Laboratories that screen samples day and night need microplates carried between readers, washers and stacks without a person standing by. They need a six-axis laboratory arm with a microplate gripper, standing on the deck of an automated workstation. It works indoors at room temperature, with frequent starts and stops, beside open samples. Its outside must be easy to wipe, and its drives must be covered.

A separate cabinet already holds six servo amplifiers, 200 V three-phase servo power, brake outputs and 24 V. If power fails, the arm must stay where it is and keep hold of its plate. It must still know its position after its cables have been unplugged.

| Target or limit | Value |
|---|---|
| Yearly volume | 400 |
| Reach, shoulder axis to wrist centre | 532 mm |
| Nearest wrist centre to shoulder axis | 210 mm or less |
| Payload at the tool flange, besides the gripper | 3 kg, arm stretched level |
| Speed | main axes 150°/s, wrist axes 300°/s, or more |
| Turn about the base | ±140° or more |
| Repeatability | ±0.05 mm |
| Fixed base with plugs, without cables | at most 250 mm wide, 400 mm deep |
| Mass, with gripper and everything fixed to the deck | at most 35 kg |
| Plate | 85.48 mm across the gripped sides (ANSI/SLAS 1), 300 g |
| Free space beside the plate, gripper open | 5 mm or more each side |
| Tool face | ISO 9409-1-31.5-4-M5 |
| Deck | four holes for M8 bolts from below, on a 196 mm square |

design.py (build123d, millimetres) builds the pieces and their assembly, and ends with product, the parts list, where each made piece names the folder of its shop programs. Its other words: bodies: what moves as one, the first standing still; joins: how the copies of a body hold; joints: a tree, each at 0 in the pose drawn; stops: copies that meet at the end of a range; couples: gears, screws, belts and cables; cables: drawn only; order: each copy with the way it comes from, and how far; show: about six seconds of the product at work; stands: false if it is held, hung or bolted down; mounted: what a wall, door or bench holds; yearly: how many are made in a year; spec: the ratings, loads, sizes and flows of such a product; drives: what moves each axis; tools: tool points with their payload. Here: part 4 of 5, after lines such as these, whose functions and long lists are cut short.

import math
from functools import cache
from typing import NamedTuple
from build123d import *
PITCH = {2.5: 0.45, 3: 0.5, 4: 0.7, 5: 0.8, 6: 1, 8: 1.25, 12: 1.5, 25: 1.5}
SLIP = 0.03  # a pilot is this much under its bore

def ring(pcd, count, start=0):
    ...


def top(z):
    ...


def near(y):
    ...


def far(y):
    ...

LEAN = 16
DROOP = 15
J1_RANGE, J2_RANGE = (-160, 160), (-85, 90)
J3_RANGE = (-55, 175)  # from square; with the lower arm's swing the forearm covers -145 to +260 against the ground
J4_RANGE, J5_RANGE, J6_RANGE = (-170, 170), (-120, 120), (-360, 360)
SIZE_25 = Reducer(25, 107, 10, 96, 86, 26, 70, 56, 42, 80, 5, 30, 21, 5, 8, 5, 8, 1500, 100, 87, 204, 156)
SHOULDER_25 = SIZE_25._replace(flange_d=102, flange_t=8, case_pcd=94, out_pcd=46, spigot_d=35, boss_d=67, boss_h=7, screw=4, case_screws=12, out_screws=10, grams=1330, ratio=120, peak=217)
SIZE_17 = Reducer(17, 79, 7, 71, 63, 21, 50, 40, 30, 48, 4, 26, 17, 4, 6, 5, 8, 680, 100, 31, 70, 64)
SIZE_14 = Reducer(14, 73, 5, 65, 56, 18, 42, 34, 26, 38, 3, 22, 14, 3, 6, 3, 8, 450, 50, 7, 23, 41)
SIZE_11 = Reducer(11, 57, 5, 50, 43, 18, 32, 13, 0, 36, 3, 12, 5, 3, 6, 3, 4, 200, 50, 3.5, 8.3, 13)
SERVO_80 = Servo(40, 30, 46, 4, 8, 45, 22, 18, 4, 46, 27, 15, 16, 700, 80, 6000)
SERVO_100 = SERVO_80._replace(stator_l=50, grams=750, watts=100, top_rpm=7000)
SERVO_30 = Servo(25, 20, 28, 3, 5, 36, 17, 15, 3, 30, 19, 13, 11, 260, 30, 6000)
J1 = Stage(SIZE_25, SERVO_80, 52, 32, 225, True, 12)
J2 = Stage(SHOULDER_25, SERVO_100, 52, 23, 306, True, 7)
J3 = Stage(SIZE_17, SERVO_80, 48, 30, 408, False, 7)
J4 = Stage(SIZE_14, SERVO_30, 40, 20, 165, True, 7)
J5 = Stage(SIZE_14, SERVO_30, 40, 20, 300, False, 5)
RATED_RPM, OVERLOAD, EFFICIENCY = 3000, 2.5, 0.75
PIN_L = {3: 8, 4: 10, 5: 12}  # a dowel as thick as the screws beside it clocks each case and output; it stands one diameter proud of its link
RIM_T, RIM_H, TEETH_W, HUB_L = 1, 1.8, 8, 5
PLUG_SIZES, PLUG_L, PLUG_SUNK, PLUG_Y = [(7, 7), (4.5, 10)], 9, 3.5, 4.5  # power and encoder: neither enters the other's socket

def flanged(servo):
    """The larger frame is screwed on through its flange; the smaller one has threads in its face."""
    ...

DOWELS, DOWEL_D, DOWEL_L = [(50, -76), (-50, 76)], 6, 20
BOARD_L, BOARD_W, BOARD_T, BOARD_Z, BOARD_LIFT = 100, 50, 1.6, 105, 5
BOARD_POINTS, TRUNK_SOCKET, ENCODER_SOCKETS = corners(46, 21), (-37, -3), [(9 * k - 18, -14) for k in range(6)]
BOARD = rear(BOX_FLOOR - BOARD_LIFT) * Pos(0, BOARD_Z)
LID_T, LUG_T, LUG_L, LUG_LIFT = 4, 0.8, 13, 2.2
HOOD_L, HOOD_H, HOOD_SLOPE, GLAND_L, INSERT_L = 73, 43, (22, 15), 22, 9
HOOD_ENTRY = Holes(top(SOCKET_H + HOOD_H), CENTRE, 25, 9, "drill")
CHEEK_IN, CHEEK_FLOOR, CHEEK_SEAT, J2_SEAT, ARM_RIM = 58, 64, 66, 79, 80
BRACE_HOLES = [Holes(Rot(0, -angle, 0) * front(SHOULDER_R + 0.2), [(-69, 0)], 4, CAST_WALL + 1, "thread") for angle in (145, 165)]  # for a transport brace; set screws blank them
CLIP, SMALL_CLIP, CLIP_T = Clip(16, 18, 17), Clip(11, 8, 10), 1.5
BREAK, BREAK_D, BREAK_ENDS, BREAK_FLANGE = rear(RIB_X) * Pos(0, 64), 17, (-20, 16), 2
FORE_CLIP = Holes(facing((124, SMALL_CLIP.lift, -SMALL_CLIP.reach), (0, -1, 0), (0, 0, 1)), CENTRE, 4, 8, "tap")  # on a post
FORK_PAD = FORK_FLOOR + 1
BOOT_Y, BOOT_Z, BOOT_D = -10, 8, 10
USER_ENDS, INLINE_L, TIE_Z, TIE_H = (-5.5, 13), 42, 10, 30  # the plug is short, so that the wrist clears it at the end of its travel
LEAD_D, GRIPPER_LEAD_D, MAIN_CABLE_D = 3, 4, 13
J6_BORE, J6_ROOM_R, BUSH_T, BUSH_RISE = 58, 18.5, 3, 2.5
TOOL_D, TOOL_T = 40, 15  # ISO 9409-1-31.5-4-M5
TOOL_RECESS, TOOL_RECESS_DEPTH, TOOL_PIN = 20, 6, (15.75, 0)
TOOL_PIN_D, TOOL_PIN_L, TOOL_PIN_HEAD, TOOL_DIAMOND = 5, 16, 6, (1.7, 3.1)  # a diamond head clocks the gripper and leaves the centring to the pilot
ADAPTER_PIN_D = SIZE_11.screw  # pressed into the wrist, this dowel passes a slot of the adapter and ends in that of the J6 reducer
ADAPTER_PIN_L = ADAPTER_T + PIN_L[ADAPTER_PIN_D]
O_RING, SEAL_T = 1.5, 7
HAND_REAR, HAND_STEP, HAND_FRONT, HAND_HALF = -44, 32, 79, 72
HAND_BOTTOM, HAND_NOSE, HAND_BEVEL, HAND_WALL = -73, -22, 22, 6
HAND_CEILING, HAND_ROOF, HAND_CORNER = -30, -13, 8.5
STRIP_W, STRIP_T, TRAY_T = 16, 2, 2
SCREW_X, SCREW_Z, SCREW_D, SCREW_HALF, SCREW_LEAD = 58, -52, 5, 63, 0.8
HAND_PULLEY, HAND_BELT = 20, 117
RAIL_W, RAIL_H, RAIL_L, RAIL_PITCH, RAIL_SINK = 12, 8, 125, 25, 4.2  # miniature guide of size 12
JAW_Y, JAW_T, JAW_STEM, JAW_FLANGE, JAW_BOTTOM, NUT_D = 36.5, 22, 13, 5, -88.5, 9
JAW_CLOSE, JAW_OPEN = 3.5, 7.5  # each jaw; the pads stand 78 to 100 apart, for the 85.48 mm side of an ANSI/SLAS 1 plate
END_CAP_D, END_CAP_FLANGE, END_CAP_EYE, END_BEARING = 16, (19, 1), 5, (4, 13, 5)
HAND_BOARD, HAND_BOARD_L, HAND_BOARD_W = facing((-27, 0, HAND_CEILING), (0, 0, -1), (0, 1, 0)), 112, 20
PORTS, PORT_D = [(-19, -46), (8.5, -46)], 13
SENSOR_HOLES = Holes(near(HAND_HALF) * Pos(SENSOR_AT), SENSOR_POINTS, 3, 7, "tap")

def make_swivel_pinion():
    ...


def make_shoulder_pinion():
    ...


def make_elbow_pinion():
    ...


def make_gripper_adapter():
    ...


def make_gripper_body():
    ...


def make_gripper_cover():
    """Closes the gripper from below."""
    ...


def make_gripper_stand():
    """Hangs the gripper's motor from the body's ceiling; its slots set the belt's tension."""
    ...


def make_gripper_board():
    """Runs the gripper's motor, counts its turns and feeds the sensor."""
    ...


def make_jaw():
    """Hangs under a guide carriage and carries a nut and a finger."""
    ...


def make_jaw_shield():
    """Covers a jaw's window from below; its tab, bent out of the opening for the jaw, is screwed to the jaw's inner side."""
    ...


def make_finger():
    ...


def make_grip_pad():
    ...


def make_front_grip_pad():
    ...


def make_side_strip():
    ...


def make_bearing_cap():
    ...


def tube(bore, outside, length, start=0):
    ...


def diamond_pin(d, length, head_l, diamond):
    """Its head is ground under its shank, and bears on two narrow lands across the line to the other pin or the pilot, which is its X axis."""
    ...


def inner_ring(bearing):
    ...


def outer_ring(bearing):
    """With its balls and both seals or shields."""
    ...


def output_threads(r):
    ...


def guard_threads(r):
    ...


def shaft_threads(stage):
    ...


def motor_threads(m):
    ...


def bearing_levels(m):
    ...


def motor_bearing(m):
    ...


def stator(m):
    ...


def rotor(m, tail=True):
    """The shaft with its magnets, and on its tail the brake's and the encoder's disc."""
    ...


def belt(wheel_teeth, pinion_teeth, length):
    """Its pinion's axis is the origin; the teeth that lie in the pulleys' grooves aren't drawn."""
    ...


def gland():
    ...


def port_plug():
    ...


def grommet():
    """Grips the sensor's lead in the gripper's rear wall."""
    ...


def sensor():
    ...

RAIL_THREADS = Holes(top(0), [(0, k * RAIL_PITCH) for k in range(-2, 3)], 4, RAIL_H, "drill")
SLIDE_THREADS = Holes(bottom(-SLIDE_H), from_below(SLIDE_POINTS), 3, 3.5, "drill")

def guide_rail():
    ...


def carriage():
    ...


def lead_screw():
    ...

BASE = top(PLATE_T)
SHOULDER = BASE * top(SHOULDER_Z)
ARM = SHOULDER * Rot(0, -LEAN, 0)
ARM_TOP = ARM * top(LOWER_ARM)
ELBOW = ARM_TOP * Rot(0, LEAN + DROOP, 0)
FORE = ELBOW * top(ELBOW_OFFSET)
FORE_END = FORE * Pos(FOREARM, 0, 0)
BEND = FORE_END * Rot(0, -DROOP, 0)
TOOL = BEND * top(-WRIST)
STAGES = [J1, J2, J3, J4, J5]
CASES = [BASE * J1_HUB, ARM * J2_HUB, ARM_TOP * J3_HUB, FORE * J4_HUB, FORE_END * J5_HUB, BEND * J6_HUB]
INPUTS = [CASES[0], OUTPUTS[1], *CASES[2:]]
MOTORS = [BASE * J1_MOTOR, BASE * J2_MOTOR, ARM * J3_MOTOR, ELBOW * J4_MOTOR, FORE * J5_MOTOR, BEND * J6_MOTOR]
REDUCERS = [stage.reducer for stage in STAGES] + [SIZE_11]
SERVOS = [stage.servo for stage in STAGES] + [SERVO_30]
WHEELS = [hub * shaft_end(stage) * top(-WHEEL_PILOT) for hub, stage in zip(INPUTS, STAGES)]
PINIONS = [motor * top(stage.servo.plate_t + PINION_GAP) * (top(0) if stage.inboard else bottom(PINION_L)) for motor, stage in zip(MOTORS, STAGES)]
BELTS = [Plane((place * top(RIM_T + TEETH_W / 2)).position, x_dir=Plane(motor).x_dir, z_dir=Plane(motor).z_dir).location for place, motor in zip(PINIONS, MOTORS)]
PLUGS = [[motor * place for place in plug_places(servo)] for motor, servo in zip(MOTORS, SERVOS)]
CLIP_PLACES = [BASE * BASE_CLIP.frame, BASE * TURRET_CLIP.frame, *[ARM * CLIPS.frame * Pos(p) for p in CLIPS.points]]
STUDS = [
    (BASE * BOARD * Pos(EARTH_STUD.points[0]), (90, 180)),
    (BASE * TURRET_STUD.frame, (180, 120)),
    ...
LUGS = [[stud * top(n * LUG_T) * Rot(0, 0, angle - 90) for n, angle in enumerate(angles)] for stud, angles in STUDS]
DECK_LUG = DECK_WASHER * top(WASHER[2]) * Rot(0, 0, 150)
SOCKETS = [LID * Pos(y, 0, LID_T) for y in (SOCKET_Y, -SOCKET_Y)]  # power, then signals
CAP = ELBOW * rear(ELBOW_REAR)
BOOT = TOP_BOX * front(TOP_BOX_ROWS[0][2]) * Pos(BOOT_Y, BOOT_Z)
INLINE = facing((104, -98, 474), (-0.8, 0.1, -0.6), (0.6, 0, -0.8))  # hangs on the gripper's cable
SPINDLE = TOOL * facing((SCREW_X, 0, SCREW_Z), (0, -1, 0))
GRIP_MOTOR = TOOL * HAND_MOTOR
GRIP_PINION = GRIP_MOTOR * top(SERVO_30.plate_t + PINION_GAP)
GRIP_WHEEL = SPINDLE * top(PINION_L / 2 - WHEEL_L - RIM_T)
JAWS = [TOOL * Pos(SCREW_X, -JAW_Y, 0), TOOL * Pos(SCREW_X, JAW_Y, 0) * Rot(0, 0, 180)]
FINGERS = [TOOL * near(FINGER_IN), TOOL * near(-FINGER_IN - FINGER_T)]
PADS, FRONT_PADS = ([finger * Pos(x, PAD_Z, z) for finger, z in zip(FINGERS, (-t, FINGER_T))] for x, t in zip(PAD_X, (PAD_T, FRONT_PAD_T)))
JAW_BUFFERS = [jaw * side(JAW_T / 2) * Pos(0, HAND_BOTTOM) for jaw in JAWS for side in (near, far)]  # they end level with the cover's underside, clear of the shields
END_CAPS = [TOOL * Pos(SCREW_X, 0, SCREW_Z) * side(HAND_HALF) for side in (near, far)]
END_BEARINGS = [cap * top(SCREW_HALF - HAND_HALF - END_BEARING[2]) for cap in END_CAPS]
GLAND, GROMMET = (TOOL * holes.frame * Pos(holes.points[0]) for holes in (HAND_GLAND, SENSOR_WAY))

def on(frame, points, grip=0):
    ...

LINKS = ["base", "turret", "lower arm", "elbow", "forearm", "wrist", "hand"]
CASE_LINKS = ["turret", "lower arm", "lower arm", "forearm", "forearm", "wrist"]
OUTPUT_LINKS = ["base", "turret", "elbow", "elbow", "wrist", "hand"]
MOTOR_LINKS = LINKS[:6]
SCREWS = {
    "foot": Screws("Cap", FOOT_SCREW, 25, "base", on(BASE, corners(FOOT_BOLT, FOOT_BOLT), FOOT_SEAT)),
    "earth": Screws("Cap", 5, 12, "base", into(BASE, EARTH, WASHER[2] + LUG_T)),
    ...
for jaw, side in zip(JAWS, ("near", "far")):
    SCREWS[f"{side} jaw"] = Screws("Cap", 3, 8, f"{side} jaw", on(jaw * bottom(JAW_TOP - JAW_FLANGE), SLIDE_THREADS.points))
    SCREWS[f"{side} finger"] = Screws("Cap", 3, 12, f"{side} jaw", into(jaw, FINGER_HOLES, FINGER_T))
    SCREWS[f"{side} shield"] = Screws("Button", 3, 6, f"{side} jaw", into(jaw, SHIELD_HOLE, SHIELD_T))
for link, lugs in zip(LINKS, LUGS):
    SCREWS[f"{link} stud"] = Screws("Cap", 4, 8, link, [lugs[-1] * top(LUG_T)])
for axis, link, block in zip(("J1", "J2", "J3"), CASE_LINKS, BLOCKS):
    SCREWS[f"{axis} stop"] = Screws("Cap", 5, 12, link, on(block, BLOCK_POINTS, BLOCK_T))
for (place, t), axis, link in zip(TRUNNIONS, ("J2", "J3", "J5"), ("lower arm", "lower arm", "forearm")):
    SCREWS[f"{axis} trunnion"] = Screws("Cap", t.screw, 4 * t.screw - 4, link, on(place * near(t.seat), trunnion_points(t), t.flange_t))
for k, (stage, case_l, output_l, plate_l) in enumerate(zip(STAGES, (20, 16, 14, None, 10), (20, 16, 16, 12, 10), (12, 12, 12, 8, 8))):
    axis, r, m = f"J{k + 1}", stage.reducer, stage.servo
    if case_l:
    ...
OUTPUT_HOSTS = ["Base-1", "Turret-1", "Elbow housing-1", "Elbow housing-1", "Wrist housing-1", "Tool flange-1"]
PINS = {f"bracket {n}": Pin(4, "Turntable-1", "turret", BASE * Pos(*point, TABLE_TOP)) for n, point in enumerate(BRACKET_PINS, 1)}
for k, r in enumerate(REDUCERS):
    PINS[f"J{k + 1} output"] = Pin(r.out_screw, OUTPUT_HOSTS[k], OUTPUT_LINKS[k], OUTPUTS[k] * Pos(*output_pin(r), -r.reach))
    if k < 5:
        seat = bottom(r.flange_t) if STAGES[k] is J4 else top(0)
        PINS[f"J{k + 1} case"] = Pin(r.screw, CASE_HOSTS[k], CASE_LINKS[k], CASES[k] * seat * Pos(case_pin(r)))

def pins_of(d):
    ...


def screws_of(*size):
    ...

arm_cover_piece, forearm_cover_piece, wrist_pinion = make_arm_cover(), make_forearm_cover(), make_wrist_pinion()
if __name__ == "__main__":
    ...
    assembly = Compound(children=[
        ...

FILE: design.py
        PINIONS[0] * make_swivel_pinion(),  # Swivel pinion-1
        PINIONS[1] * make_shoulder_pinion(),  # Shoulder pinion-1
        PINIONS[2] * make_elbow_pinion(),  # Elbow pinion-1
        *[place * wrist_pinion for place in (*PINIONS[3:], GRIP_PINION, GRIP_WHEEL)],  # Wrist pinion
        BELTS[0] * belt(*J1[2:5]),  # J1 belt-1
        BELTS[1] * belt(*J2[2:5]),  # J2 belt-1
        BELTS[2] * belt(*J3[2:5]),  # J3 belt-1
        BELTS[3] * belt(*J4[2:5]),  # J4 belt-1
        BELTS[4] * belt(*J5[2:5]),  # J5 belt-1
        TOOL * make_gripper_adapter(),  # Gripper adapter-1
        TOOL * Pos(*TOOL_PIN, TOOL_PIN_HEAD - TOOL_PIN_L) * diamond_pin(TOOL_PIN_D, TOOL_PIN_L, TOOL_PIN_HEAD, TOOL_DIAMOND),  # Tool dowel-1
        TOOL * make_gripper_body(),  # Gripper body-1
        TOOL * top(HAND_BOTTOM - TRAY_T) * make_gripper_cover(),  # Gripper cover-1
        TOOL * make_gripper_stand(),  # Gripper stand-1
        TOOL * HAND_BOARD * make_gripper_board(),  # Gripper board-1
        GRIP_MOTOR * stator(SERVO_30),  # Gripper stator-1
        GRIP_MOTOR * rotor(SERVO_30, tail=False),  # Gripper rotor-1
        *[GRIP_MOTOR * top(z) * motor_bearing(SERVO_30) for z in bearing_levels(SERVO_30)],  # Gripper bearing
        GRIP_PINION * top(RIM_T + TEETH_W / 2) * belt(HAND_PULLEY, HAND_PULLEY, HAND_BELT),  # Gripper belt-1
        TOOL * Pos(SCREW_X, 0, HAND_CEILING) * guide_rail(),  # Guide rail-1
        *[jaw * top(HAND_CEILING) * carriage() for jaw in JAWS],  # Carriage
        SPINDLE * lead_screw(),  # Lead screw-1
        *[jaw * top(SCREW_Z) * near(-JAW_T / 2) * tube(SCREW_D + 0.06, NUT_D - 0.04, JAW_T) for jaw in JAWS],  # Lead nut
        *[jaw * make_jaw_shield() for jaw in JAWS],  # Jaw shield
        *[jaw * make_jaw() for jaw in JAWS],  # Jaw
        *[place * make_finger() for place in FINGERS],  # Finger
        *[place * make_grip_pad() for place in PADS],  # Grip pad
        *[place * make_front_grip_pad() for place in FRONT_PADS],  # Front grip pad
        *[place * make_grip_pad() for place in JAW_BUFFERS],  # Jaw buffer
        *[place * make_bearing_cap() for place in END_CAPS],  # Bearing cap
        *[place * inner_ring(END_BEARING) for place in END_BEARINGS],  # Spindle bearing inner ring
        *[place * outer_ring(END_BEARING) for place in END_BEARINGS],  # Spindle bearing outer ring

        *[TOOL * Pos(HAND_STEP + STRIP_W / 2, 0, (HAND_NOSE + HAND_BOTTOM) / 2) * side(HAND_HALF - STRIP_T) * make_side_strip() for side in (near, far)],  # Side strip
        *[place * port_plug() for place in on(TOOL * near(HAND_HALF), PORTS)],  # Port plug
        TOOL * SENSOR_HOLES.frame * sensor(),  # Plate sensor-1
        GLAND * gland(),  # Gland-1
        GROMMET * grommet(),  # Grommet-1
        *pins_of(3),  # Dowel 3x8
        *pins_of(4),  # Dowel 4x10
        *pins_of(5),  # Dowel 5x12
        *screws_of("Button", 3, 6),  # Button screw M3x6
        *screws_of("Button", 3, 8),  # Button screw M3x8
        *screws_of("Button", 4, 4),  # Button screw M4x4
        *screws_of("Cap", 2.5, 8),  # Cap screw M2.5x8
        *screws_of("Cap", 3, 8),  # Cap screw M3x8
        *screws_of("Cap", 3, 10),  # Cap screw M3x10
        *screws_of("Cap", 3, 12),  # Cap screw M3x12
        *screws_of("Cap", 3, 20),  # Cap screw M3x20
        *screws_of("Cap", 4, 6),  # Cap screw M4x6
        *screws_of("Cap", 4, 8),  # Cap screw M4x8
        *screws_of("Cap", 4, 10),  # Cap screw M4x10
        *screws_of("Cap", 4, 12),  # Cap screw M4x12
        *screws_of("Cap", 4, 14),  # Cap screw M4x14
        *screws_of("Cap", 4, 16),  # Cap screw M4x16
        *screws_of("Cap", 5, 12),  # Cap screw M5x12
        *screws_of("Cap", 5, 16),  # Cap screw M5x16
        *screws_of("Cap", 5, 20),  # Cap screw M5x20
        *screws_of("Cap", 8, 25),  # Cap screw M8x25
        *screws_of("Set", 3, 4),  # Set screw M3x4
        *screws_of("Set", 3, 12),  # Set screw M3x12
        *screws_of("Set", 4, 5),  # Set screw M4x5
        *screws_of("Set", 6, 8),  # Set screw M6x8
    ])


# ---------------------------------------------------------------- the product
def copies(piece, *numbers):
    return [f"{piece}-{n}" for n in numbers or (1,)]


def screw_piece(group):
    return f"{group.kind} screw M{group.d}x{group.length}"


def screw_copies():
    names, counts = {}, {}
    for key, group in SCREWS.items():
        piece = screw_piece(group)
        first = counts.get(piece, 0) + 1
        counts[piece] = first + len(group.places) - 1
        names[key] = copies(piece, *range(first, counts[piece] + 1))
    return names


def pin_piece(d):
    return f"Dowel {d}x{PIN_L[d]}"


SCREW_COPIES = screw_copies()
PIN_COPIES = {key: f"{pin_piece(d)}-{n}" for d in PIN_L for n, key in enumerate([key for key, pin in PINS.items() if pin.d == d], 1)}
STANDARD = {"Cap": "ISO4762", "Button": "ISO7380", "Set": "ISO4026"}
WHITE, WHITE_ABS = "#e6e3d3 paint", "#e6e3d3 plastic"


def xyz(v):
    return [round(c, 3) for c in v]


def at(frame, x=0, y=0, z=0):
    return xyz((frame * Pos(x, y, z)).position)


def way(frame, x=0, y=0, z=1):
    return [round(c, 6) for c in (Location(frame.position).inverse() * frame * Pos(x, y, z)).position.normalized()]


def threads(holes):
    return [{"male": False, "d": holes.d, "pitch": PITCH[holes.d], "from": at(holes.frame, x, y), "to": at(holes.frame, x, y, -holes.depth)} for x, y in holes.points]


def made(name, material, finish):
    return {name: {"folder": name.lower().replace(" ", "_").replace("-", "_"), "material": material, "finish": finish}}


def bought(name, material, finish, grams, **more):
    return {"bought": name, "material": material, "finish": finish, "grams": round(grams, 1), **more}


def reducer_pieces(r, stages, size=None):
    """stages: the belt stage that drives each named variant of the input shaft. size: what the other parts' names start with."""
    unit = f"strain wave reducer size {r.size}, {r.ratio}:1, {r.rated} N m rated, {r.peak} N m peak, with crossed roller bearing for {r.tilt} N m of tilt, sealed and greased for life"
    size = size or f"Size {r.size}"
    pieces = {
        f"{size} circular spline": bought(unit, "ductile iron", "blackened steel", 0.578 * r.grams, threads=threads(guard_threads(r))),
        f"{size} flexspline": bought(unit, "alloy steel", "steel", 0.17 * r.grams, threads=threads(output_threads(r))),
        f"{size} crossed roller bearing": bought(unit, "bearing steel", "chrome", 0.04 * r.grams),
        f"{size} input bearing": bought(unit, "bearing steel", "chrome", 0.006 * r.grams),
        f"{size} seal": bought(unit, "rubber NBR", "black rubber", 0.005 * r.grams),
        f"{size} input seal": bought(unit, "rubber NBR", "black rubber", 0.0025 * r.grams),
    }
    for name, stage in stages.items():
        pieces[f"{name} wave generator"] = bought(unit, "alloy steel", "steel", 0.19 * r.grams, threads=threads(shaft_threads(stage)) if stage else [])
    return pieces


def servo_pieces(m):
    watts = m.watts
    unit = f"AC servo motor {watts} W 200 V, {RATED_RPM} rpm rated, {m.top_rpm} rpm top, {m.side} square, with 24 V spring-applied brake and multi-turn absolute encoder"
    return {
        f"{watts} W stator": bought(unit, "steel", "black paint", 0.46 * m.grams, threads=[] if flanged(m) else threads(motor_threads(m))),
        f"{watts} W rotor": bought(unit, "steel", "steel", 0.17 * m.grams),
        f"{watts} W bearing": bought(unit, "bearing steel", "chrome", 0.007 * m.grams),
        f"{watts} W brake": bought(unit, "steel", "dark grey paint", 0.28 * m.grams),
        f"{watts} W encoder": bought(unit, "PBT-GF30", "#a8201a plastic", 0.07 * m.grams),
    }


def bearing_pieces(name, unit, grams):
    return {f"{name} inner ring": bought(unit, "bearing steel", "chrome", 0.35 * grams), f"{name} outer ring": bought(unit, "bearing steel", "chrome", 0.65 * grams)}


CONNECTOR = "heavy-duty connector size 10B, 42 poles 250 V 10 A, pins in the bulkhead housing, sockets in the hood, coding pin right"
SIGNAL_CONNECTOR = "screened heavy-duty connector size 10B, 42 poles 50 V, sockets in the bulkhead housing, pins in the hood, coding pin left"
GRIP_UNIT = "brushless motor 24 V 10 W with Hall sensors and built-in commutation, inputs for speed and direction, tacho output, 25 square"
GUIDE = f"miniature linear guide size 12, rail {RAIL_L} long tapped from below, with two carriages"
SPINDLE_UNIT = "lead screw 5 x 0.8, left and right hand, with 4 mm journals and two bronze nuts"
PIECES = {}
for name in ("Base", "Connector box", "Turret", "Lower arm", "Elbow housing", "Forearm", "Wrist housing"):
    PIECES |= made(name, "aluminium A356", WHITE)
for name in ("Turret cover", "Arm cover", "Elbow cover", "Forearm cover", "Top box"):
    PIECES |= made(name, "PC-ABS V0", WHITE_ABS)
for name in ("Motor bracket", "Motor adapter", "Shoulder pulley", "Elbow pulley", "Wrist pulley", "Swivel pinion", "Shoulder pinion", "Elbow pinion", "Wrist pinion", "Gripper adapter", "Gripper body", "Jaw", "Bearing cap"):
    PIECES |= made(name, "aluminium 6061-T6", "aluminium")
for name in ("Turntable", "Arm trunnion", "Wrist trunnion", "Stop block", "Elbow stop block"):
    PIECES |= made(name, "steel C45", "blackened steel")
for name in ("Connector plate", "Large motor plate", "Small motor plate", "Gripper stand"):
    PIECES |= made(name, "mild steel S235", "zinc steel")
PIECES |= made("Sub-plate", "aluminium 6061-T6", "#1c1c1e anodised aluminium") | made("Tool flange", "steel C45", "nickel")
PIECES |= made("Gripper cover", "aluminium 5052-H32", "aluminium") | made("Finger", "stainless steel 420", "stainless steel")
PIECES |= made("Jaw shield", "stainless steel 420", "stainless steel")
PIECES |= made("Swivel ring", "rubber NBR", "#6b2214 rubber") | made("Side strip", "ABS", "black plastic")
for name in ("Grip pad", "Front grip pad", "Swivel buffer", "Shoulder buffer", "Elbow buffer", "Lead bush"):
    PIECES |= made(name, "rubber NBR", "black rubber")
PIECES["Jaw buffer"] = PIECES["Grip pad"]
PIECES |= made("Swivel guard", "PA12", "white plastic") | made("Roll guard", "PA12", "white plastic")
PIECES |= made("Battery board", "FR4", "green") | made("Gripper board", "FR4", "green")
PIECES |= reducer_pieces(SIZE_25, {"Size 25": J1}) | reducer_pieces(SHOULDER_25, {"Size 25 shoulder": J2}, "Size 25 shoulder") | reducer_pieces(SIZE_17, {"Size 17": J3})
PIECES |= reducer_pieces(SIZE_14, {"Roll": J4, "Bend": J5}) | reducer_pieces(SIZE_11, {"Size 11": None})
PIECES |= servo_pieces(SERVO_100) | servo_pieces(SERVO_80) | servo_pieces(SERVO_30)
PIECES |= bearing_pieces("Arm bearing", "ball bearing 6810-2RS 50 x 65 x 7", 52) | bearing_pieces("Wrist bearing", "ball bearing 6806-2RS 30 x 42 x 7", 26)
PIECES |= {f"J{k + 1} belt": bought(f"toothed belt HTD {stage.belt}-3M-6, glass cord", "rubber CR", "black rubber", stage.belt / 65) for k, stage in enumerate(STAGES)}
# Every screw of a joint, drive or jaw, every set screw and every blanking screw goes in with medium-strength thread locker.
PIECES |= {screw_piece(group): {"bought": f"{STANDARD[group.kind]} M{group.d}x{group.length}"} for group in SCREWS.values()}
PIECES[screw_piece(SCREWS["skirt"])]["finish"] = "zinc steel"
PIECES |= {pin_piece(d): {"bought": f"ISO2338 {d}x{length}"} for d, length in PIN_L.items()}
PIECES |= {
    "Spindle bearing inner ring": {"bought": "BEARING 624"},
    "Spindle bearing outer ring": {"bought": "BEARING 624"},
    "Foot dowel": {"bought": f"ISO2338 {DOWEL_D}x{DOWEL_L}"},
    "Turret dowel": {"bought": "ISO2338 5x10"},
    "Tool dowel": bought(f"diamond locating pin {TOOL_PIN_D} x {TOOL_PIN_L}, shank m6, head {TOOL_PIN_D - SLIP}, hardened and ground", "tool steel O1", "steel", 2),
    "Diamond pin": bought(f"diamond locating pin {DOWEL_D} x {DOWEL_L}, shank m6, head {DOWEL_D - SLIP}, hardened and ground", "tool steel O1", "steel", 3.3),
    "Adapter dowel": {"bought": f"ISO2338 {ADAPTER_PIN_D}x{ADAPTER_PIN_L}"},
    "Earth washer": {"bought": "ISO7089 M5"},
    "Deck earth lug": bought("ring terminal M5 for 2.5 mm2, tinned", "copper", "zinc steel", 1.2),
    "Earth lug": bought("ring terminal M4 for 1.5 mm2, tinned", "copper", "zinc steel", 1),
    "Cable tie": bought("cable tie 2.5 wide", "PA6", "black plastic", 0.3),
    "Grommet": bought("sleeve grommet for a 3 mm lead and a 6 mm hole", "rubber CR", "black rubber", 0.4),
    "O-ring": {"bought": f"ORING {SIZE_11.boss_d}x{O_RING}"},
    "Gland": {"bought": "GLAND M12", "finish": "black plastic"},
    "Cell": bought("lithium thionyl chloride primary cell ER14505, 3.6 V 2.4 Ah", "steel", "#7a2a8c plastic", 18),
    "Cell holder": bought("AA cell holder with spring clip, for a circuit board", "PA6", "black plastic", 6),
    "Receptacle": bought(CONNECTOR, "aluminium", "#5d605c paint", 190),
    "Hood": bought(CONNECTOR, "aluminium", "#5d605c paint", 210, threads=threads(HOOD_ENTRY)),
    "Signal receptacle": bought(SIGNAL_CONNECTOR, "aluminium", "#5d605c paint", 190),
    "Signal hood": bought(SIGNAL_CONNECTOR, "aluminium", "#5d605c paint", 210, threads=threads(HOOD_ENTRY)),
    "Hood clamp": bought("cable gland M25 with saddle clamp", "brass", "nickel", 50, threads=[{"male": True, "d": HOOD_ENTRY.d, "pitch": PITCH[HOOD_ENTRY.d], "from": [0, 0, 0], "to": [0, 0, 2 - HOOD_ENTRY.depth]}]),
    "Harness connector": bought("keyed push-pull connector pair with flange and cable collets, 30 poles 250 V 3 A", "PA6", "black plastic", 18),
    "Motor plug": bought("keyed latching power plug, square, 6 poles 250 V 3 A", "PA6", "black plastic", 2),
    "Encoder plug": bought("keyed latching signal plug, flat, 6 poles 30 V 1 A", "PA6", "white plastic", 1.5),
    "Cable clip": bought(f"P-clip for a {CLIP.bore} mm bundle", "PA6", "black plastic", 2),
    "Small cable clip": bought(f"P-clip for a {SMALL_CLIP.bore} mm bundle", "PA6", "black plastic", 1.2),
    "User connector": bought("keyed panel socket with moulded plug, 6 poles 30 V 3 A", "PA6", "black plastic", 4),
    "Inline connector": bought("keyed M12 cable connector pair, 5 poles 60 V 4 A", "PA6", "black plastic", 8),
    "Flange seal": bought(f"radial shaft seal {TOOL_D} x {J6_BORE} x {SEAL_T}", "rubber NBR", "black rubber", 13),
    "Gripper belt": bought(f"toothed belt HTD {HAND_BELT}-3M-6, glass cord", "rubber CR", "black rubber", 2.5),
    "Gripper stator": bought(GRIP_UNIT, "steel", "black paint", 85, threads=threads(motor_threads(SERVO_30))),
    "Gripper rotor": bought(GRIP_UNIT, "steel", "steel", 25),
    "Gripper bearing": bought(GRIP_UNIT, "bearing steel", "chrome", 1.8),
    "Guide rail": bought(GUIDE, "stainless steel", "steel", 81, threads=threads(RAIL_THREADS)),
    "Carriage": bought(GUIDE, "stainless steel", "steel", 34, threads=threads(SLIDE_THREADS)),
    "Lead screw": bought(SPINDLE_UNIT, "stainless steel", "steel", 17),
    "Lead nut": bought(SPINDLE_UNIT, "phosphor bronze", "bronze", 8),
    "Port plug": bought(f"snap-in blanking plug for a {PORT_D} mm hole", "LDPE", "black plastic", 0.6),
    "Plate sensor": bought("photoelectric sensor 24 V 25 mA, diffuse, with lead", "ABS", "#d9a910 plastic", 20),
}

# The copies of each axis's reducer, motor and belt stage
UNIT_NAMES = [("Size 25", 1), ("Size 25 shoulder", 1), ("Size 17", 1), ("Size 14", 1), ("Size 14", 2), ("Size 11", 1)]
VARIANTS = [*UNIT_NAMES[:3], ("Roll", 1), ("Bend", 1), UNIT_NAMES[5]]
SPLINES, CUPS = ([f"{name} {part}-{n}" for name, n in UNIT_NAMES] for part in ("circular spline", "flexspline"))
CAMS = [f"{name} wave generator-{n}" for name, n in VARIANTS]
IN_CASE = [[f"{name} crossed roller bearing-{n}", f"{name} seal-{n}", f"{name} input bearing-{2 * n - 1}", f"{name} input seal-{2 * n - 1}"] for name, n in UNIT_NAMES]
IN_OUTPUT = [[f"{name} input bearing-{2 * n}", f"{name} input seal-{2 * n}"] for name, n in UNIT_NAMES[:5]] + [[]]
MOTOR_NAMES = [(f"{m.watts} W", SERVOS[:k + 1].count(m)) for k, m in enumerate(SERVOS)]
STATORS, ROTORS, BRAKES, ENCODERS = ([f"{name} {part}-{n}" for name, n in MOTOR_NAMES] for part in ("stator", "rotor", "brake", "encoder"))
MOTOR_BEARINGS = [copies(f"{name} bearing", 2 * n - 1, 2 * n) for name, n in MOTOR_NAMES]
PLUG_COPIES = [[f"Motor plug-{k + 1}", f"Encoder plug-{k + 1}"] for k in range(6)]
LUG_COPIES = [copies("Earth lug", *range(2 * k + 1, 2 * k + 1 + len(lugs))) for k, lugs in enumerate(LUGS)]
BUFFER_COPIES = [copies(f"{name} buffer", 1, 2) for name in ("Swivel", "Shoulder", "Elbow")]
BLOCK_COPIES = [*copies("Stop block", 1, 2), "Elbow stop block-1"]
PLATE_COPIES = copies("Large motor plate", 1, 2, 3) + copies("Small motor plate", 1, 2)
WHEEL_COPIES = copies("Shoulder pulley", 1, 2) + copies("Elbow pulley") + copies("Wrist pulley", 1, 2)
PINION_COPIES = ["Swivel pinion-1", "Shoulder pinion-1", "Elbow pinion-1", *copies("Wrist pinion", 1, 2)]

BODIES = {
    "base": ["Base-1"],
    "turret": ["Turntable-1", "Turret dowel-1", "Swivel ring-1", "Turret-1", "Turret cover-1", "Motor bracket-1", "Swivel guard-1", "Arm bearing outer ring-1", "Cable clip-2", BLOCK_COPIES[0], *BUFFER_COPIES[1]],
    "lower arm": ["Lower arm-1", *BLOCK_COPIES[1:], *copies("Cable clip", 3, 4), *[name for piece in ("Arm cover", "Arm trunnion", "Arm bearing inner ring") for name in copies(piece, 1, 2)]],
    "elbow": ["Elbow housing-1", "Elbow cover-1", "Harness connector-1", "Arm bearing outer ring-2", *BUFFER_COPIES[2]],
    "forearm": [
        "Forearm-1", *copies("Forearm cover", 1, 2), "Roll guard-1", *copies("Small cable clip", 1, 2),
        "Top box-1", "User connector-1", "Cable tie-1", "Inline connector-1", "Wrist trunnion-1", "Wrist bearing inner ring-1",
    ],
    "wrist": ["Wrist housing-1", "Wrist bearing outer ring-1", "Lead bush-1", "Motor adapter-1", "Adapter dowel-1", "O-ring-1", "Flange seal-1"],
    "hand": [
        "Tool flange-1", "Gripper adapter-1", "Tool dowel-1", "Gripper body-1", "Gripper cover-1", "Gripper stand-1", "Gripper board-1",
        "Gripper stator-1", "Gripper belt-1", "Guide rail-1", "Plate sensor-1", "Gland-1", "Grommet-1",
        *[name for piece in ("Gripper bearing", "Bearing cap", "Spindle bearing outer ring", "Side strip", "Port plug") for name in copies(piece, 1, 2)],
    ],
    "near jaw": ["Jaw-1", "Jaw shield-1", "Carriage-1", "Lead nut-1", "Finger-1", "Grip pad-1", "Front grip pad-1", *copies("Jaw buffer", 1, 2)],
    "far jaw": ["Jaw-2", "Jaw shield-2", "Carriage-2", "Lead nut-2", "Finger-2", "Grip pad-2", "Front grip pad-2", *copies("Jaw buffer", 3, 4)],
    "spindle": ["Lead screw-1", "Wrist pinion-4", *copies("Spindle bearing inner ring", 1, 2)],
    "gripper rotor": ["Gripper rotor-1", "Wrist pinion-3"],
    "J6 rotor": [ROTORS[5], CAMS[5]],
}
for k in range(6):
    BODIES[CASE_LINKS[k]] += [SPLINES[k], *IN_CASE[k]]
    BODIES[OUTPUT_LINKS[k]] += [CUPS[k], *IN_OUTPUT[k]]
    BODIES[MOTOR_LINKS[k]] += [STATORS[k], *MOTOR_BEARINGS[k], BRAKES[k], ENCODERS[k], *PLUG_COPIES[k]]
for k in range(5):
    BODIES[MOTOR_LINKS[k]] += [PLATE_COPIES[k], f"J{k + 1} belt-1", *LUG_COPIES[k]]
    BODIES[f"J{k + 1} input"] = [CAMS[k], WHEEL_COPIES[k]]
    BODIES[f"J{k + 1} rotor"] = [ROTORS[k], PINION_COPIES[k]]
for key, group in SCREWS.items():
    BODIES[group.body] += SCREW_COPIES[key]
for key, pin in PINS.items():
    BODIES[pin.body] += [PIN_COPIES[key]]


def hinge(name, parent, child, frame, axis, travel=None, pose=0):
    joint = {"name": name, "type": "hinge", "on": parent, "moves": child, "at": at(frame), "axis": axis}
    return joint | ({"range": [end - pose for end in travel]} if travel else {})


AXES = [
    (CASES[0], [0, 0, 1], J1_RANGE, 0),
    (SHOULDER, [0, 1, 0], J2_RANGE, -LEAN),
    (ELBOW, [0, -1, 0], J3_RANGE, -LEAN - DROOP),
    (CASES[3], way(FORE, 1, 0, 0), J4_RANGE, 0),
    (BEND, [0, -1, 0], J5_RANGE, DROOP - 90),
    (TOOL, [0, 0, -1], J6_RANGE, 0),
]
JOINTS = [hinge(f"J{k + 1}", LINKS[k], LINKS[k + 1], *axis) for k, axis in enumerate(AXES)]
JOINTS[5]["after"] = {"J3": 45}  # the elbow lifts the fingers clear of the turret before they turn right round
# Each drive gives what its motor gives through belt and reducer, up to the reducer's own rating.
# J2 is geared as low as its 150 degrees a second allow, and holds the stretched arm level, with gripper and payload, within its rating.
SPEEDS, COUPLES, DRIVES = [200, 150, 190, 300, 300, 420], [], []
for k in range(6):
    axis, direction = f"J{k + 1}", AXES[k][1]
    reducer = REDUCERS[k]
    ratio = -reducer.ratio if CASE_LINKS[k] == MOTOR_LINKS[k] else reducer.ratio + 1
    torque = SERVOS[k].watts / (RATED_RPM * math.tau / 60) * abs(ratio) * (STAGES[k].wheel / STAGES[k].pinion if k < 5 else 1) * EFFICIENCY
    rated, peak = round(min(torque, reducer.rated), 1), round(min(OVERLOAD * torque, reducer.peak), 1)
    DRIVES.append({"joint": axis, "by": [STATORS[k], ROTORS[k]], "rated": rated, "peak": peak, "speed": SPEEDS[k], "brake": True})
    fast = f"{axis} input" if k < 5 else f"{axis} rotor"
    JOINTS.append(hinge(fast, MOTOR_LINKS[k], fast, INPUTS[k], direction))
    COUPLES.append({"follows": fast, "drive": axis, "ratio": ratio, "between": [CAMS[k], CUPS[k] if ratio < 0 else SPLINES[k]], "unit": True})
    if k < 5:
        JOINTS.append(hinge(f"{axis} rotor", MOTOR_LINKS[k], f"{axis} rotor", MOTORS[k], direction))
        COUPLES.append({"follows": f"{axis} rotor", "drive": fast, "between": [PINION_COPIES[k], WHEEL_COPIES[k]], "belt": f"{axis} belt-1"})
JOINTS += [
    {"name": "grip", "type": "slide", "on": "hand", "moves": "near jaw", "at": at(JAWS[0], z=HAND_CEILING - RAIL_H / 2), "axis": [0, -1, 0], "range": [-JAW_CLOSE, JAW_OPEN]},
    {"name": "far jaw", "type": "slide", "on": "hand", "moves": "far jaw", "at": at(JAWS[1], z=HAND_CEILING - RAIL_H / 2), "axis": [0, 1, 0], "range": [-JAW_CLOSE, JAW_OPEN]},
    hinge("spindle", "hand", "spindle", SPINDLE, [0, 1, 0]),
    hinge("gripper rotor", "hand", "gripper rotor", GRIP_MOTOR, [0, 1, 0]),
]
COUPLES += [
    {"follows": "spindle", "drive": "grip", "ratio": 360 / SCREW_LEAD, "between": ["Lead screw-1", "Lead nut-1"], "unit": True},
    {"follows": "far jaw", "drive": "spindle", "ratio": SCREW_LEAD / 360, "between": ["Lead nut-2", "Lead screw-1"], "unit": True},
    {"follows": "gripper rotor", "drive": "spindle", "between": ["Wrist pinion-3", "Wrist pinion-4"], "belt": "Gripper belt-1"},
]

# 0.023 N m on the lead screw presses each jaw with 20 N, and the motor's current limit with 45 N. The screw locks itself when power fails.
# After one slow run against the open buffers the gripper's board counts the motor's turns and stops short of both ends. A stall at a plate's width means that it is held.
GRIP_RATED, GRIP_PEAK = 20, 45
DRIVES.append({"joint": "grip", "by": ["Gripper stator-1", "Gripper rotor-1"], "rated": GRIP_RATED, "peak": GRIP_PEAK, "speed": 30})

JOINS = [
    *[[pin, "Sub-plate-1", "press"] for pin in ("Foot dowel-1", "Diamond pin-1")],
    ["Cell holder-1", "Battery board-1", "solder"], ["Cell-1", "Cell holder-1", "snap"],
    ["Turret dowel-1", "Turntable-1", "press"], ["Swivel ring-1", "Turret-1", "glue"],
    *[[PIN_COPIES[key], pin.host, "press"] for key, pin in PINS.items()], ["Adapter dowel-1", "Wrist housing-1", "press"],
    *[[name, host, "glue"] for names, host in zip(BUFFER_COPIES, OUTPUT_HOSTS) for name in names], ["Lead bush-1", "Wrist housing-1", "glue"],
    *[[f"Arm bearing inner ring-{n}", f"Arm trunnion-{n}", "press"] for n in (1, 2)],
    ["Wrist bearing inner ring-1", "Wrist trunnion-1", "press"],
    # Retaining compound of the strength that can be pulled apart again holds each outer ring where the reducer's bearing puts it, and the J6 cam on its flat.
    ["Arm bearing outer ring-1", "Turret-1", "glue"], ["Arm bearing outer ring-2", "Elbow housing-1", "glue"], ["Wrist bearing outer ring-1", "Wrist housing-1", "glue"],
    [CAMS[5], ROTORS[5], "glue"],
    *[[plug, BRAKES[k], "press"] for k in range(6) for plug in PLUG_COPIES[k]],  # each plug is held by its latch
    ["Flange seal-1", "Wrist housing-1", "press"], ["Tool dowel-1", "Gripper adapter-1", "press"], ["Cable tie-1", "User connector-1", "tie"], ["Grommet-1", "Gripper body-1", "snap"],
    *[[f"Jaw buffer-{n + 1}", f"Jaw-{n // 2 + 1}", "glue"] for n in range(4)],
]
for n in (1, 2):
    JOINS += [
        [f"Lead nut-{n}", f"Jaw-{n}", "glue"], [f"Port plug-{n}", "Gripper body-1", "snap"], [f"Side strip-{n}", "Gripper body-1", "glue"],
        [f"Spindle bearing outer ring-{n}", f"Bearing cap-{n}", "glue"], [f"Grip pad-{n}", f"Finger-{n}", "glue"], [f"Front grip pad-{n}", f"Finger-{n}", "glue"],
    ]

# Order of assembly. Motors J3 to J5, belts J2 to J5, the board and the cell are reached under their covers, and the J6 drive behind the flange.
# The J1 drive needs the arm off its sub-plate, and the J2 motor the turret lifted. The J1 and J4 belts circle the harness: the J4 belt slips over the
# unplugged half of the harness connector, and the J1 belt over the encoder leads' plugs and the receptacles' inserts, so no contact has to come out.
ABOVE, BELOW, NEAR_SIDE, FAR_SIDE, BEHIND = [0, 0, 1], [0, 0, -1], [0, -1, 0], [0, 1, 0], [-1, 0, 0]


def put(names, side=None, travel=30):
    return {"put": [names] if isinstance(names, str) else names} | ({"from": side, "travel": travel} if side else {})


def moved(names, *path):
    return {"put": names, "path": list(path)}


def fasten(*keys):
    return [put(SCREW_COPIES[key], way(SCREWS[key].places[0]), SCREWS[key].length + 4) for key in keys]


def group(name, *steps):
    return {"group": name, "steps": list(steps)}


def reducer_unit(k):
    return [SPLINES[k], *IN_CASE[k], CUPS[k], *IN_OUTPUT[k], CAMS[k]]


def pins_in(*keys):
    return [put(PIN_COPIES[key], way(PINS[key].place), 30) for key in keys]


def bond(k):
    return [*[put(name, way(STUDS[k][0]), 12) for name in LUG_COPIES[k]], *fasten(f"{LINKS[k]} stud")]


def motor_unit(k):
    return [STATORS[k], ROTORS[k], *MOTOR_BEARINGS[k], BRAKES[k], ENCODERS[k]]


def motor_group(k):
    axis, shaft = f"J{k + 1}", way(MOTORS[k])
    return group(
        f"{axis} motor", put(motor_unit(k)), put(PLATE_COPIES[k], shaft), *fasten(f"{axis} motor"),
        put(PINION_COPIES[k], shaft), *fasten(f"{axis} pinion"), put(PLUG_COPIES[k], way(MOTORS[k], -1, 0, 0), 10),
    )


def wheel_on(k, travel):
    return [put(WHEEL_COPIES[k], way(WHEELS[k]), travel), *fasten(f"J{k + 1} wheel")]


def belt_on(name):
    return {"put": [f"{name} belt-1"], "in_place": "threaded"}


def support(axis, stub, bearing, n):
    rings = [f"{bearing} inner ring-{n}", f"{bearing} outer ring-{n}"]
    return [group(f"{axis} support", put(f"{stub}-{n}"), put(rings, FAR_SIDE, 12)), put(f"@{axis} support", NEAR_SIDE, 45), *fasten(f"{axis} trunnion")]


ORDER = [
    put("Sub-plate-1"), put(["Foot dowel-1", "Diamond pin-1"], ABOVE),
    group(
        "swivel", put("Base-1"), put(BUFFER_COPIES[0], ABOVE, 10), *pins_in("J1 output"),
        group(
            "turntable", put("Turntable-1"), put("Turret dowel-1", ABOVE, 12), *pins_in("J1 case", "bracket 1", "bracket 2"), put(BLOCK_COPIES[0], ABOVE), *fasten("J1 stop"),
            put(reducer_unit(0), ABOVE, 70), *fasten("J1 case"), put("Swivel guard-1", ABOVE, 75), *fasten("guard"), put("Motor bracket-1", ABOVE, 40), *fasten("bracket"),
        ),
        put("@turntable", ABOVE, 40), *fasten("J1 output"), *wheel_on(0, 120),
        motor_group(0), moved(["@J1 motor"], [0, 0, -10], [10, 0, 0], [0, 0, -115]), belt_on("J1"), *fasten("J1 plate"),
        put("Cable clip-1", BELOW, 65), *fasten("base clip"),
    ),
    put("@swivel", ABOVE), moved(SCREW_COPIES["foot"][:2], [0, 0, 30], [0, -60, 0]), moved(SCREW_COPIES["foot"][2:], [0, 0, 30], [0, 60, 0]),
    put("Earth washer-1", ABOVE, 15), put("Deck earth lug-1", ABOVE, 15), *fasten("earth"),
    put("Connector box-1", BEHIND), *fasten("box"), *bond(0),
    group("battery", put("Battery board-1"), put("Cell holder-1", BEHIND, 15), put("Cell-1", BEHIND, 20)),
    put("@battery", BEHIND, 50), *fasten("board"),
    put("Connector plate-1", BEHIND), *fasten("lid"), put(["Receptacle-1", "Hood-1"], BEHIND), put(["Signal receptacle-1", "Signal hood-1"], BEHIND), *fasten("sockets"),
    put(copies("Hood clamp", 1, 2), BEHIND),
    put("Cable clip-2", NEAR_SIDE), *fasten("turret clip"), *bond(1),
    # The J2 belt is hung on its pinion before the turret goes over it, and is slipped onto its pulley through the barrel's bore.
    # Then, with the arm leant back off the jack's port, the jack screw tensions it; it is gauged through the hatch, and the plate's screws, only run in here, are tightened through the key ports
    motor_group(1), put("@J2 motor", FAR_SIDE, 100), *fasten("J2 plate", "jack"),
    group("turret", put("Turret-1"), put("Swivel ring-1", BELOW, 10), put(BUFFER_COPIES[1], NEAR_SIDE, 12), *pins_in("J2 output"), *fasten("jack port")),
    put("@turret", ABOVE, 115), put(SCREW_COPIES["skirt"], ABOVE, 125),
    group("lower arm", put("Lower arm-1"), *pins_in("J2 case", "J3 case"), *[put(name, way(ARM * holes.frame), 9) for name, holes in zip(SCREW_COPIES["brace"], BRACE_HOLES)]),
    # The lower arm is held toward the far side as it slides over the turret, to pass the dowel of the J2 output.
    moved(["@lower arm"], [0, 1.5, 0], xyz(140 * Vector(way(ARM)))), put(reducer_unit(1), FAR_SIDE, 60), *fasten("J2 case", "J2 output"), *wheel_on(1, 130), belt_on("J2"), *fasten("key ports"),
    *support("J2", "Arm trunnion", "Arm bearing", 1), put(BLOCK_COPIES[1], NEAR_SIDE, 40), *fasten("J2 stop"),
    group("elbow", put("Elbow housing-1"), put(BUFFER_COPIES[2], NEAR_SIDE, 12), *pins_in("J3 output", "J4 output")),
    put("@elbow", way(ARM), 130), put(reducer_unit(2), FAR_SIDE, 45), *fasten("J3 case", "J3 output"), *wheel_on(2, 20),
    *support("J3", "Arm trunnion", "Arm bearing", 2), put(BLOCK_COPIES[2], NEAR_SIDE, 40), *fasten("J3 stop"),
    motor_group(2), put("@J3 motor", FAR_SIDE, 105), belt_on("J3"), *fasten("J3 plate"),
    group("forearm", put("Forearm-1"), *pins_in("J4 case", "J5 case"), put("Roll guard-1", way(FORE, -1, 0, 0), 30), put(reducer_unit(3), way(FORE, -1, 0, 0), 60), *fasten("J4 case")),
    put("@forearm", way(FORE, 1, 0, 0), 40), *fasten("J4 output"), *wheel_on(3, 100),
    motor_group(3), put("@J4 motor", way(FORE, -1, 0, 0), 105), belt_on("J4"), *fasten("J4 plate"),
    group("wrist", put("Wrist housing-1"), *pins_in("J5 output"), put("Adapter dowel-1", BELOW, 55)),
    put("@wrist", way(FORE, 1, 0, 0), 110), put(reducer_unit(4), FAR_SIDE, 35), *fasten("J5 case", "J5 output"), *wheel_on(4, 20),
    motor_group(4), put("@J5 motor", FAR_SIDE, 85), belt_on("J5"), *fasten("J5 plate"),
    group(  # liquid gasket seals the motor's face
        "J6 drive", put("Motor adapter-1"), put(motor_unit(5), ABOVE), *fasten("J6 motor"), put("O-ring-1", BELOW), put(reducer_unit(5), BELOW),
    ),
    put("@J6 drive", BELOW, 115), *fasten("J6 case"), put(PLUG_COPIES[5], NEAR_SIDE, 45), put("Lead bush-1", NEAR_SIDE),
    *support("J5", "Wrist trunnion", "Wrist bearing", 1),
    group("flange", put("Tool flange-1"), *pins_in("J6 output")),
    put("Flange seal-1", BELOW, 15), put("@flange", BELOW), *fasten("J6 output", "vent"),
    put(copies("Cable clip", 3, 4), NEAR_SIDE), *fasten("clips"), put("Harness connector-1", way(CAP), 45), *fasten("harness connector"),
    put("Small cable clip-1", NEAR_SIDE, 60), put("Small cable clip-2", NEAR_SIDE), *fasten("small clips"), *bond(2), *bond(3), *bond(4),
    put("Turret cover-1", BEHIND, 15), put("Arm cover-1", NEAR_SIDE), put("Arm cover-2", FAR_SIDE), put("Elbow cover-1", way(CAP)),
    put("Forearm cover-1", NEAR_SIDE), put("Forearm cover-2", FAR_SIDE),
    group("top box", put("Top box-1"), put("User connector-1", way(FORE, 0, 0, -1), 20)), put("@top box", way(FORE), 15),
    *fasten("hatch", "near arm cover", "far arm cover", "elbow cover", "elbow side", "elbow top", "near forearm cover", "far forearm cover", "top box"),
    # The gripper is built, tensioned and tried on the bench, and goes on and off the flange whole.
    group(
        "gripper", put("Gripper body-1"), put(["Guide rail-1", *copies("Carriage", 1, 2)], BELOW, 50), *fasten("rail"),
        group(
            "jaws", put(["Lead screw-1"]), put("Wrist pinion-4", NEAR_SIDE, 75), *fasten("gripper wheel"), belt_on("Gripper"),
            group("near jaw", put("Jaw-1"), put("Lead nut-1", NEAR_SIDE), put("Jaw buffer-1", NEAR_SIDE, 5), put("Jaw buffer-2", FAR_SIDE, 5)), put("@near jaw", NEAR_SIDE, 50),
            group("far jaw", put("Jaw-2"), put("Lead nut-2", FAR_SIDE), put("Jaw buffer-3", FAR_SIDE, 5), put("Jaw buffer-4", NEAR_SIDE, 5)), put("@far jaw", FAR_SIDE, 50),
        ),
        put("@jaws", BELOW, 45), *fasten("near jaw", "far jaw"),
        group("near cap", put("Bearing cap-1"), put(["Spindle bearing inner ring-1", "Spindle bearing outer ring-1"], FAR_SIDE, 10)), put("@near cap", NEAR_SIDE, 20),
        group("far cap", put("Bearing cap-2"), put(["Spindle bearing inner ring-2", "Spindle bearing outer ring-2"], NEAR_SIDE, 10)), put("@far cap", FAR_SIDE, 20), *fasten("caps"),
        group(
            "gripper drive", put("Gripper stand-1"), put(["Gripper stator-1", "Gripper rotor-1", *copies("Gripper bearing", 1, 2)], NEAR_SIDE), *fasten("gripper motor"),
            put("Wrist pinion-3", FAR_SIDE, 40), *fasten("gripper pinion"),
        ),
        moved(["@gripper drive"], [0, -14, 0], [-25, 0, 0], [0, 0, -50]), *fasten("stand"), put("Gripper board-1", BELOW, 50), *fasten("gripper board"),
        put(["Side strip-1", *copies("Port plug", 1, 2)], NEAR_SIDE, 10), put("Side strip-2", FAR_SIDE, 10), put(["Gland-1", "Grommet-1"], BEHIND, 15),
        put("Plate sensor-1", NEAR_SIDE, 10), put("Gripper cover-1", BELOW, 20), *fasten("sensor", "gripper shoulders", "gripper boss", "gripper cover"),
        put(copies("Jaw shield", 1, 2), BELOW, 20), *fasten("near shield", "far shield"),
        group("near finger", put("Finger-1"), put(["Grip pad-1", "Front grip pad-1"], FAR_SIDE, 5)), put("@near finger", NEAR_SIDE, 10),
        group("far finger", put("Finger-2"), put(["Grip pad-2", "Front grip pad-2"], NEAR_SIDE, 5)), put("@far finger", FAR_SIDE, 10), *fasten("near finger", "far finger"),
        group("adapter", put("Gripper adapter-1"), put("Tool dowel-1", ABOVE, 20)), put("@adapter", ABOVE, 15),
    ),
    put("@gripper", BELOW, 20), put(SCREW_COPIES["tool"], BELOW, 90),
    put("Inline connector-1", NEAR_SIDE), {"put": ["Cable tie-1"], "in_place": "tied"},
]

# Supply rails, all from the controller's cabinet through the two receptacles:
#   200 V three-phase servo power, 2.6 A peak to the 100 W motor, 2.1 A to each 80 W motor and 1.3 A to each 30 W motor, from one amplifier an axis;
#   24 V 1.8 A to the six brakes from the brake and contactor board; 24 V 1 A to the gripper and its sensor from the I/O board;
#   5 V 0.9 A to the six encoders from the amplifiers; 3.6 V from the cell on the battery board keeps their count.
# Each axis has a power lead (U, V, W, earth and the brake's pair) from Receptacle-1 to its motor plug, on 36 of its poles, and an encoder lead
# (5 V, battery and data pairs) from its own socket on the battery board to its encoder plug. The board's trunk (six data pairs, 5 V) takes 16 poles
# of the signal receptacle, so the cell stays on the encoders when the hoods are pulled. The user lead (24 V pair, open, plate held, plate seen) takes 5 more;
# it runs to the top box and on, outside, to the gripper's board, which has a fuse and a socket each for the gripper's motor and the sensor.
# Inside the arm a lead has no jacket: it is six ETFE cores of 0.25 mm2, 1 mm thick, laid up to 3 mm. A braided sleeve covers the bundle; it isn't drawn
# The stop buttons and door switches open the controller's two contactors, which cut the servo power and drop the brakes.
# The controller's breaker and amplifiers protect the servo power, and a fuse on each board its 24 V. The earth core ends on a stud of its own in the connector box;
# from there a 1.5 mm2 core bonds turret, lower arm, elbow and forearm, stud by stud. The wrist is earthed by its motor's core.
# Clips, the harness connector and the lead bush hold the harness between the joints, so that each length takes one joint's twist.
# The leads are threaded before their contacts go into the plugs. Ties hold each lead to its motor; they aren't drawn
CLIP_Y = -CHEEK_SEAT - CLIP.lift


def spot(link, frame, point, direction):
    return [link, at(frame, *point), way(frame, *direction)]


def entering(link, frame, x=0, y=0, z=0):
    return spot(link, frame, (x, y, z), BELOW)


def clipped(link, place, clip, sense):
    return spot(link, place, (clip.reach, 0, clip.lift), (0, sense, 0))


# The harness's middle line, from the base's window to the forearm
ALONG = (1, 0, 0)

HARNESS = {
    "window": spot("base", BASE, (-100, -22, 56), (1, -0.5, -0.3)),
    "base clip": clipped("base", CLIP_PLACES[0], CLIP, 1),
    "base": spot("base", BASE, (3, -22, 50), (0.1, 1, 0.7)),
    "under J1": spot("base", BASE, (0, 0, 88), ABOVE),
    "over J1": spot("turret", BASE, (0, 0, 165), ABOVE),
    "turret clip": clipped("turret", CLIP_PLACES[1], CLIP, -1),
    "barrel": spot("turret", BASE, (6, -10, 268), (-0.25, -0.4, 1)),
    "before J2": spot("turret", SHOULDER, (0, -38, 0), NEAR_SIDE),
    "after J2": spot("lower arm", ARM, (0, -62, 0), NEAR_SIDE),
    "cheek": spot("lower arm", ARM, (0, CLIP_Y, 22), ABOVE),
    "arm clip": spot("lower arm", ARM, (0, CLIP_Y, 80), ABOVE),
    "upper clip": spot("lower arm", ARM_TOP, (0, CLIP_Y, -50), ABOVE),
    "upper cheek": spot("lower arm", ARM_TOP, (0, CLIP_Y, -22), ABOVE),
    "before J3": spot("lower arm", ARM_TOP, (0, -62, 0), FAR_SIDE),
    "after J3": spot("elbow", ELBOW, (0, -44, 0), FAR_SIDE),
    "elbow": spot("elbow", ELBOW, (-22, -24, 6), (-1, 0.15, 0.35)),
    "elbow cover": spot("elbow", ELBOW, (-63, -10, 43), (0, 0.3, 1)),
    "into connector": spot("elbow", ELBOW * BREAK, (0, 0, BREAK_ENDS[1]), BELOW),
    "out of connector": spot("elbow", ELBOW * BREAK, (0, 0, BREAK_ENDS[0]), BELOW),
    "before J4": spot("elbow", FORE, (30, 0, 0), ALONG),
    "after J4": spot("forearm", FORE, (84, 0, 0), ALONG),
    "forearm clip": spot("forearm", FORE, (FORE_CLIP.frame.position.X + 3, 0, 0), ALONG),
}
INNER_LANES, OUTER_LANES = ring(2 * LEAD_D, 6), ring(4 * LEAD_D + 0.2, 6, 30)
POLES = -LID_T - INSERT_L
# Each lead hangs in a bight behind its receptacle, so that the connector plate comes off wired, for the trunk's plug and a change of the cell
BIGHT_X, BIGHT_Z, BIGHT_R, TRUNK_BIGHT_R, TRUNK_BEND = -127, 25, 10, 20, 17
POWER_BIGHTS, USER_BIGHT = {1: -35, 2: -18, 3: 12, 4: 0, 5: -15, 6: 6}, 27
TRUNK_BIGHT, EARTH_BIGHT = Pos(-133, 35, 68) * Rot(0, 0, -90), Pos(-133, -46, 114) * Rot(180, 0, 90)
TRUNK_ENDS = [BASE * BOARD * Pos(*TRUNK_SOCKET, BOARD_T) * Rot(0, 0, -45), SOCKETS[1] * Pos(-7, 24, POLES) * Rot(0, 0, 45)]


def run(lane, first, last):
    """The points of one lane of the harness, from one of its places to another."""
    names, before, through = list(HARNESS), Vector(ALONG), []
    offset = Vector(0, -lane[0], lane[1])
    for link, point, direction in HARNESS.values():
        now = Vector(direction)
        offset -= (before + now) * (offset.dot(now) / (1 + before.dot(now)))
        through.append([link, xyz(Vector(point) + offset), direction])
        before = now
    return through[names.index(first):names.index(last) + 1]


def leads(finish, lane, start, leaves, *branch):
    """A lead that keeps its lane up to a place and branches off; one that goes past the elbow is two, with the harness connector between them."""
    if leaves == "forearm clip":
        ways = [start + run(lane, "window", "into connector"), run(lane, "out of connector", leaves) + list(branch)]
    else:
        ways = [start + (run(lane, "window", leaves) if leaves else []) + list(branch)]
    return [{"d": LEAD_D, "finish": finish, "through": through} for through in ways]


def bight(place, radius):
    return [spot("base", BASE * place * Rot(0, -turn, 0), (-radius, 0, 0), BELOW) for turn in (0, 90, 180)]


def from_pole(socket, pole, y):
    """A lead leaves its pole, turns down, and hangs in a bight at this place across the box."""
    down = spot("base", socket * Pos(pole), (0, -BIGHT_R, POLES - BIGHT_R), NEAR_SIDE)
    return [entering("base", socket, *pole, POLES), down, *bight(Pos(BIGHT_X, y, BIGHT_Z), BIGHT_R)]


def source(axis, n):
    """Where a motor's power lead, or its encoder lead, starts."""
    if n == 0:
        return from_pole(SOCKETS[0], LANES[axis][0], POWER_BIGHTS[axis])
    x, y = ENCODER_SOCKETS[6 - axis]
    return [spot("base", BASE * BOARD, (x, y, BOARD_T), ABOVE), spot("base", BASE * BOARD, (x, y - 16, 20), NEAR_SIDE)]


def branch(axis, n):
    """The way from the harness to a motor's power or encoder plug: where it leaves, and its points."""
    link, plug, s = MOTOR_LINKS[axis - 1], PLUGS[axis - 1][n], 2 * n - 1
    straight, angled = entering(link, plug, z=PLUG_L), spot(link, plug, (0, PLUG_SIZES[n][1] / 2, PLUG_L - 2.5), NEAR_SIDE)
    fork = FORK_PAD + SMALL_CLIP.lift
    return {
        1: (None, spot(link, BASE, (-106, 9 * s, 44), (1, -0.3 * s, -0.4)), straight),
        2: ("over J1", spot(link, BASE, (8 + 2 * s, -24, 183 + 2 * s), (0, -1, 0)), spot(link, BASE, (-14 + 4 * s, -58 + 2 * s, 172), (-1, 0, -0.2)), angled),
        3: ("arm clip", spot(link, ARM, (9 * s, -60, 106), FAR_SIDE), spot(link, plug, (0, 25, PLUG_L - 2.5), NEAR_SIDE), angled),
        4: ("after J3", spot(link, ELBOW, (-28, -27, -6 + 2 * s), BEHIND), spot(link, ELBOW, (-52, -14 - 2 * s, -12), (0, 0.8, -0.6)), angled),
        5: ("forearm clip", straight),
        6: (
            "forearm clip", spot("forearm", FORE, (146, -26, 3 * s), (0.35, -1, 0)), spot("forearm", FORE, (178, -fork, 3 * s), ALONG), spot("forearm", FORE_END, (-48, -fork, 3 * s), ALONG),
            spot("forearm", FORE_END, (-15, -fork - 1, 2 + 3 * s), ALONG), spot("forearm", FORE_END, (2 * s, -40, BUSH_RISE + 2 * s), (0.2 * s, 1, -0.1 * s)), entering(link, plug, z=PLUG_L + 8), straight,
        ),
    }[axis]


def earth(*through):
    return {"d": 2.5, "finish": "#8fb02a rubber", "through": list(through)}


def lug(k, n, sense):
    """The barrel of a link's first or second lug, entered (-1) or left (1)."""
    return spot(LINKS[k], LUGS[k][n], (0, LUG_L, LUG_LIFT), (0, sense, 0))


def board_socket(point, sense):
    return spot("hand", TOOL * HAND_BOARD, (*point, BOARD_T), (0, 0, sense))


LANES = {1: [(0, -20), (0, -20)], 2: OUTER_LANES[0:2], 3: OUTER_LANES[2:4], 4: OUTER_LANES[4:6], 5: INNER_LANES[0:2], 6: INNER_LANES[2:4]}
USER_LANE, EARTH_LANE, LEAD_COLOURS = *INNER_LANES[4:], ("black rubber", "#2f5d3a rubber")
CABLES = [cable for axis in LANES for n in (0, 1) for cable in leads(LEAD_COLOURS[n], LANES[axis][n], source(axis, n), *branch(axis, n))]
CABLES += leads(
    LEAD_COLOURS[1], USER_LANE, from_pole(SOCKETS[1], (0, -12), USER_BIGHT), "forearm clip",
    spot("forearm", FORE, (141, -5, 18), (0, -0.2, 1)), spot("forearm", FORE, (142, BOOT_Y, 41), (0.4, 0, 0.9)), spot("forearm", BOOT, (0, 0, USER_ENDS[0]), ABOVE),
)
CABLES += [
    {"d": 5, "finish": LEAD_COLOURS[1], "through": [
        spot("base", TRUNK_ENDS[0], (0, 0, 0), ABOVE), spot("base", TRUNK_ENDS[0], (0, -TRUNK_BEND, TRUNK_BEND), NEAR_SIDE), *bight(TRUNK_BIGHT, TRUNK_BIGHT_R),
        spot("base", TRUNK_ENDS[1], (0, -TRUNK_BEND, -TRUNK_BEND), FAR_SIDE), spot("base", TRUNK_ENDS[1], (0, 0, 0), ABOVE),
    ]},
    earth(entering("base", SOCKETS[0], 8, 22, POLES), *bight(EARTH_BIGHT, BIGHT_R), lug(0, 0, -1)),
    earth(lug(0, 1, 1), *run(EARTH_LANE, "window", "over J1"), spot("turret", BASE, (16, -2, 180), ALONG), lug(1, 0, -1)),
    earth(lug(1, 1, 1), spot("turret", BASE, (40, -12, 215), (-0.4, -0.3, 1)), *run(EARTH_LANE, "barrel", "arm clip"), lug(2, 0, -1)),
    earth(lug(2, 1, 1), *run(EARTH_LANE, "upper clip", "after J3"), spot("elbow", ELBOW, (-17, -29, 12), (-0.7, 0, 0.7)), lug(3, 0, -1)),
    earth(
        lug(3, 1, 1), spot("elbow", FORE, (-12, -8, 3), (1, 0.3, -0.2)), *run(EARTH_LANE, "before J4", "forearm clip"),
        spot("forearm", FORE, (146, -26, -9), (0.35, -1, -0.2)), spot("forearm", FORE, (174, -48, -15), (1, 0, -0.25)), lug(4, 0, -1),
    ),
    # The deck's earth strap lies in a black sleeve
    {"d": 2.5, "finish": "black rubber", "through": [
        spot("base", DECK_LUG, (0, LUG_L, LUG_LIFT), FAR_SIDE), spot("base", BASE, (-84, -98, 3), (-1, -0.1, -0.15)), spot("base", BASE, (-112, -96, 2), (-1, 0.1, 0)), spot("base", Location(), (-170, -85, 1.25), BEHIND),
    ]},
    # The gripper's cable is loose outside the arm, and has the slack for a turn of J6 each way. Its loop gives way to the wrist; with this gripper the
    # controller's tool limit ends J5 at +105 degrees, where the gripper's nose comes near the top box.
    {"d": GRIPPER_LEAD_D, "finish": "black rubber", "through": [
        spot("forearm", BOOT, (0, 0, USER_ENDS[1]), ABOVE),
        *[spot("forearm", BOOT * Pos(0, TIE_H / 2, 34) * Rot(-turn, 0, 0), (0, -TIE_H / 2, 0), ABOVE) for turn in range(0, 181, 45)],
        spot("forearm", BOOT, (0, TIE_H, TIE_Z), BELOW),
        spot("forearm", FORE, (184, -15, 83), (-1, -1, 0.1)),
        spot("forearm", FORE, (179, -27, 84), (0, -1, 0)),
        spot("forearm", Location(), (144, -92, 578), (0, -0.6, -1)),
        spot("forearm", Location(), (134, -103, 508), (-0.4, 0, -1)),
        spot("forearm", INLINE, (0, 0, 0), ABOVE),
    ]},
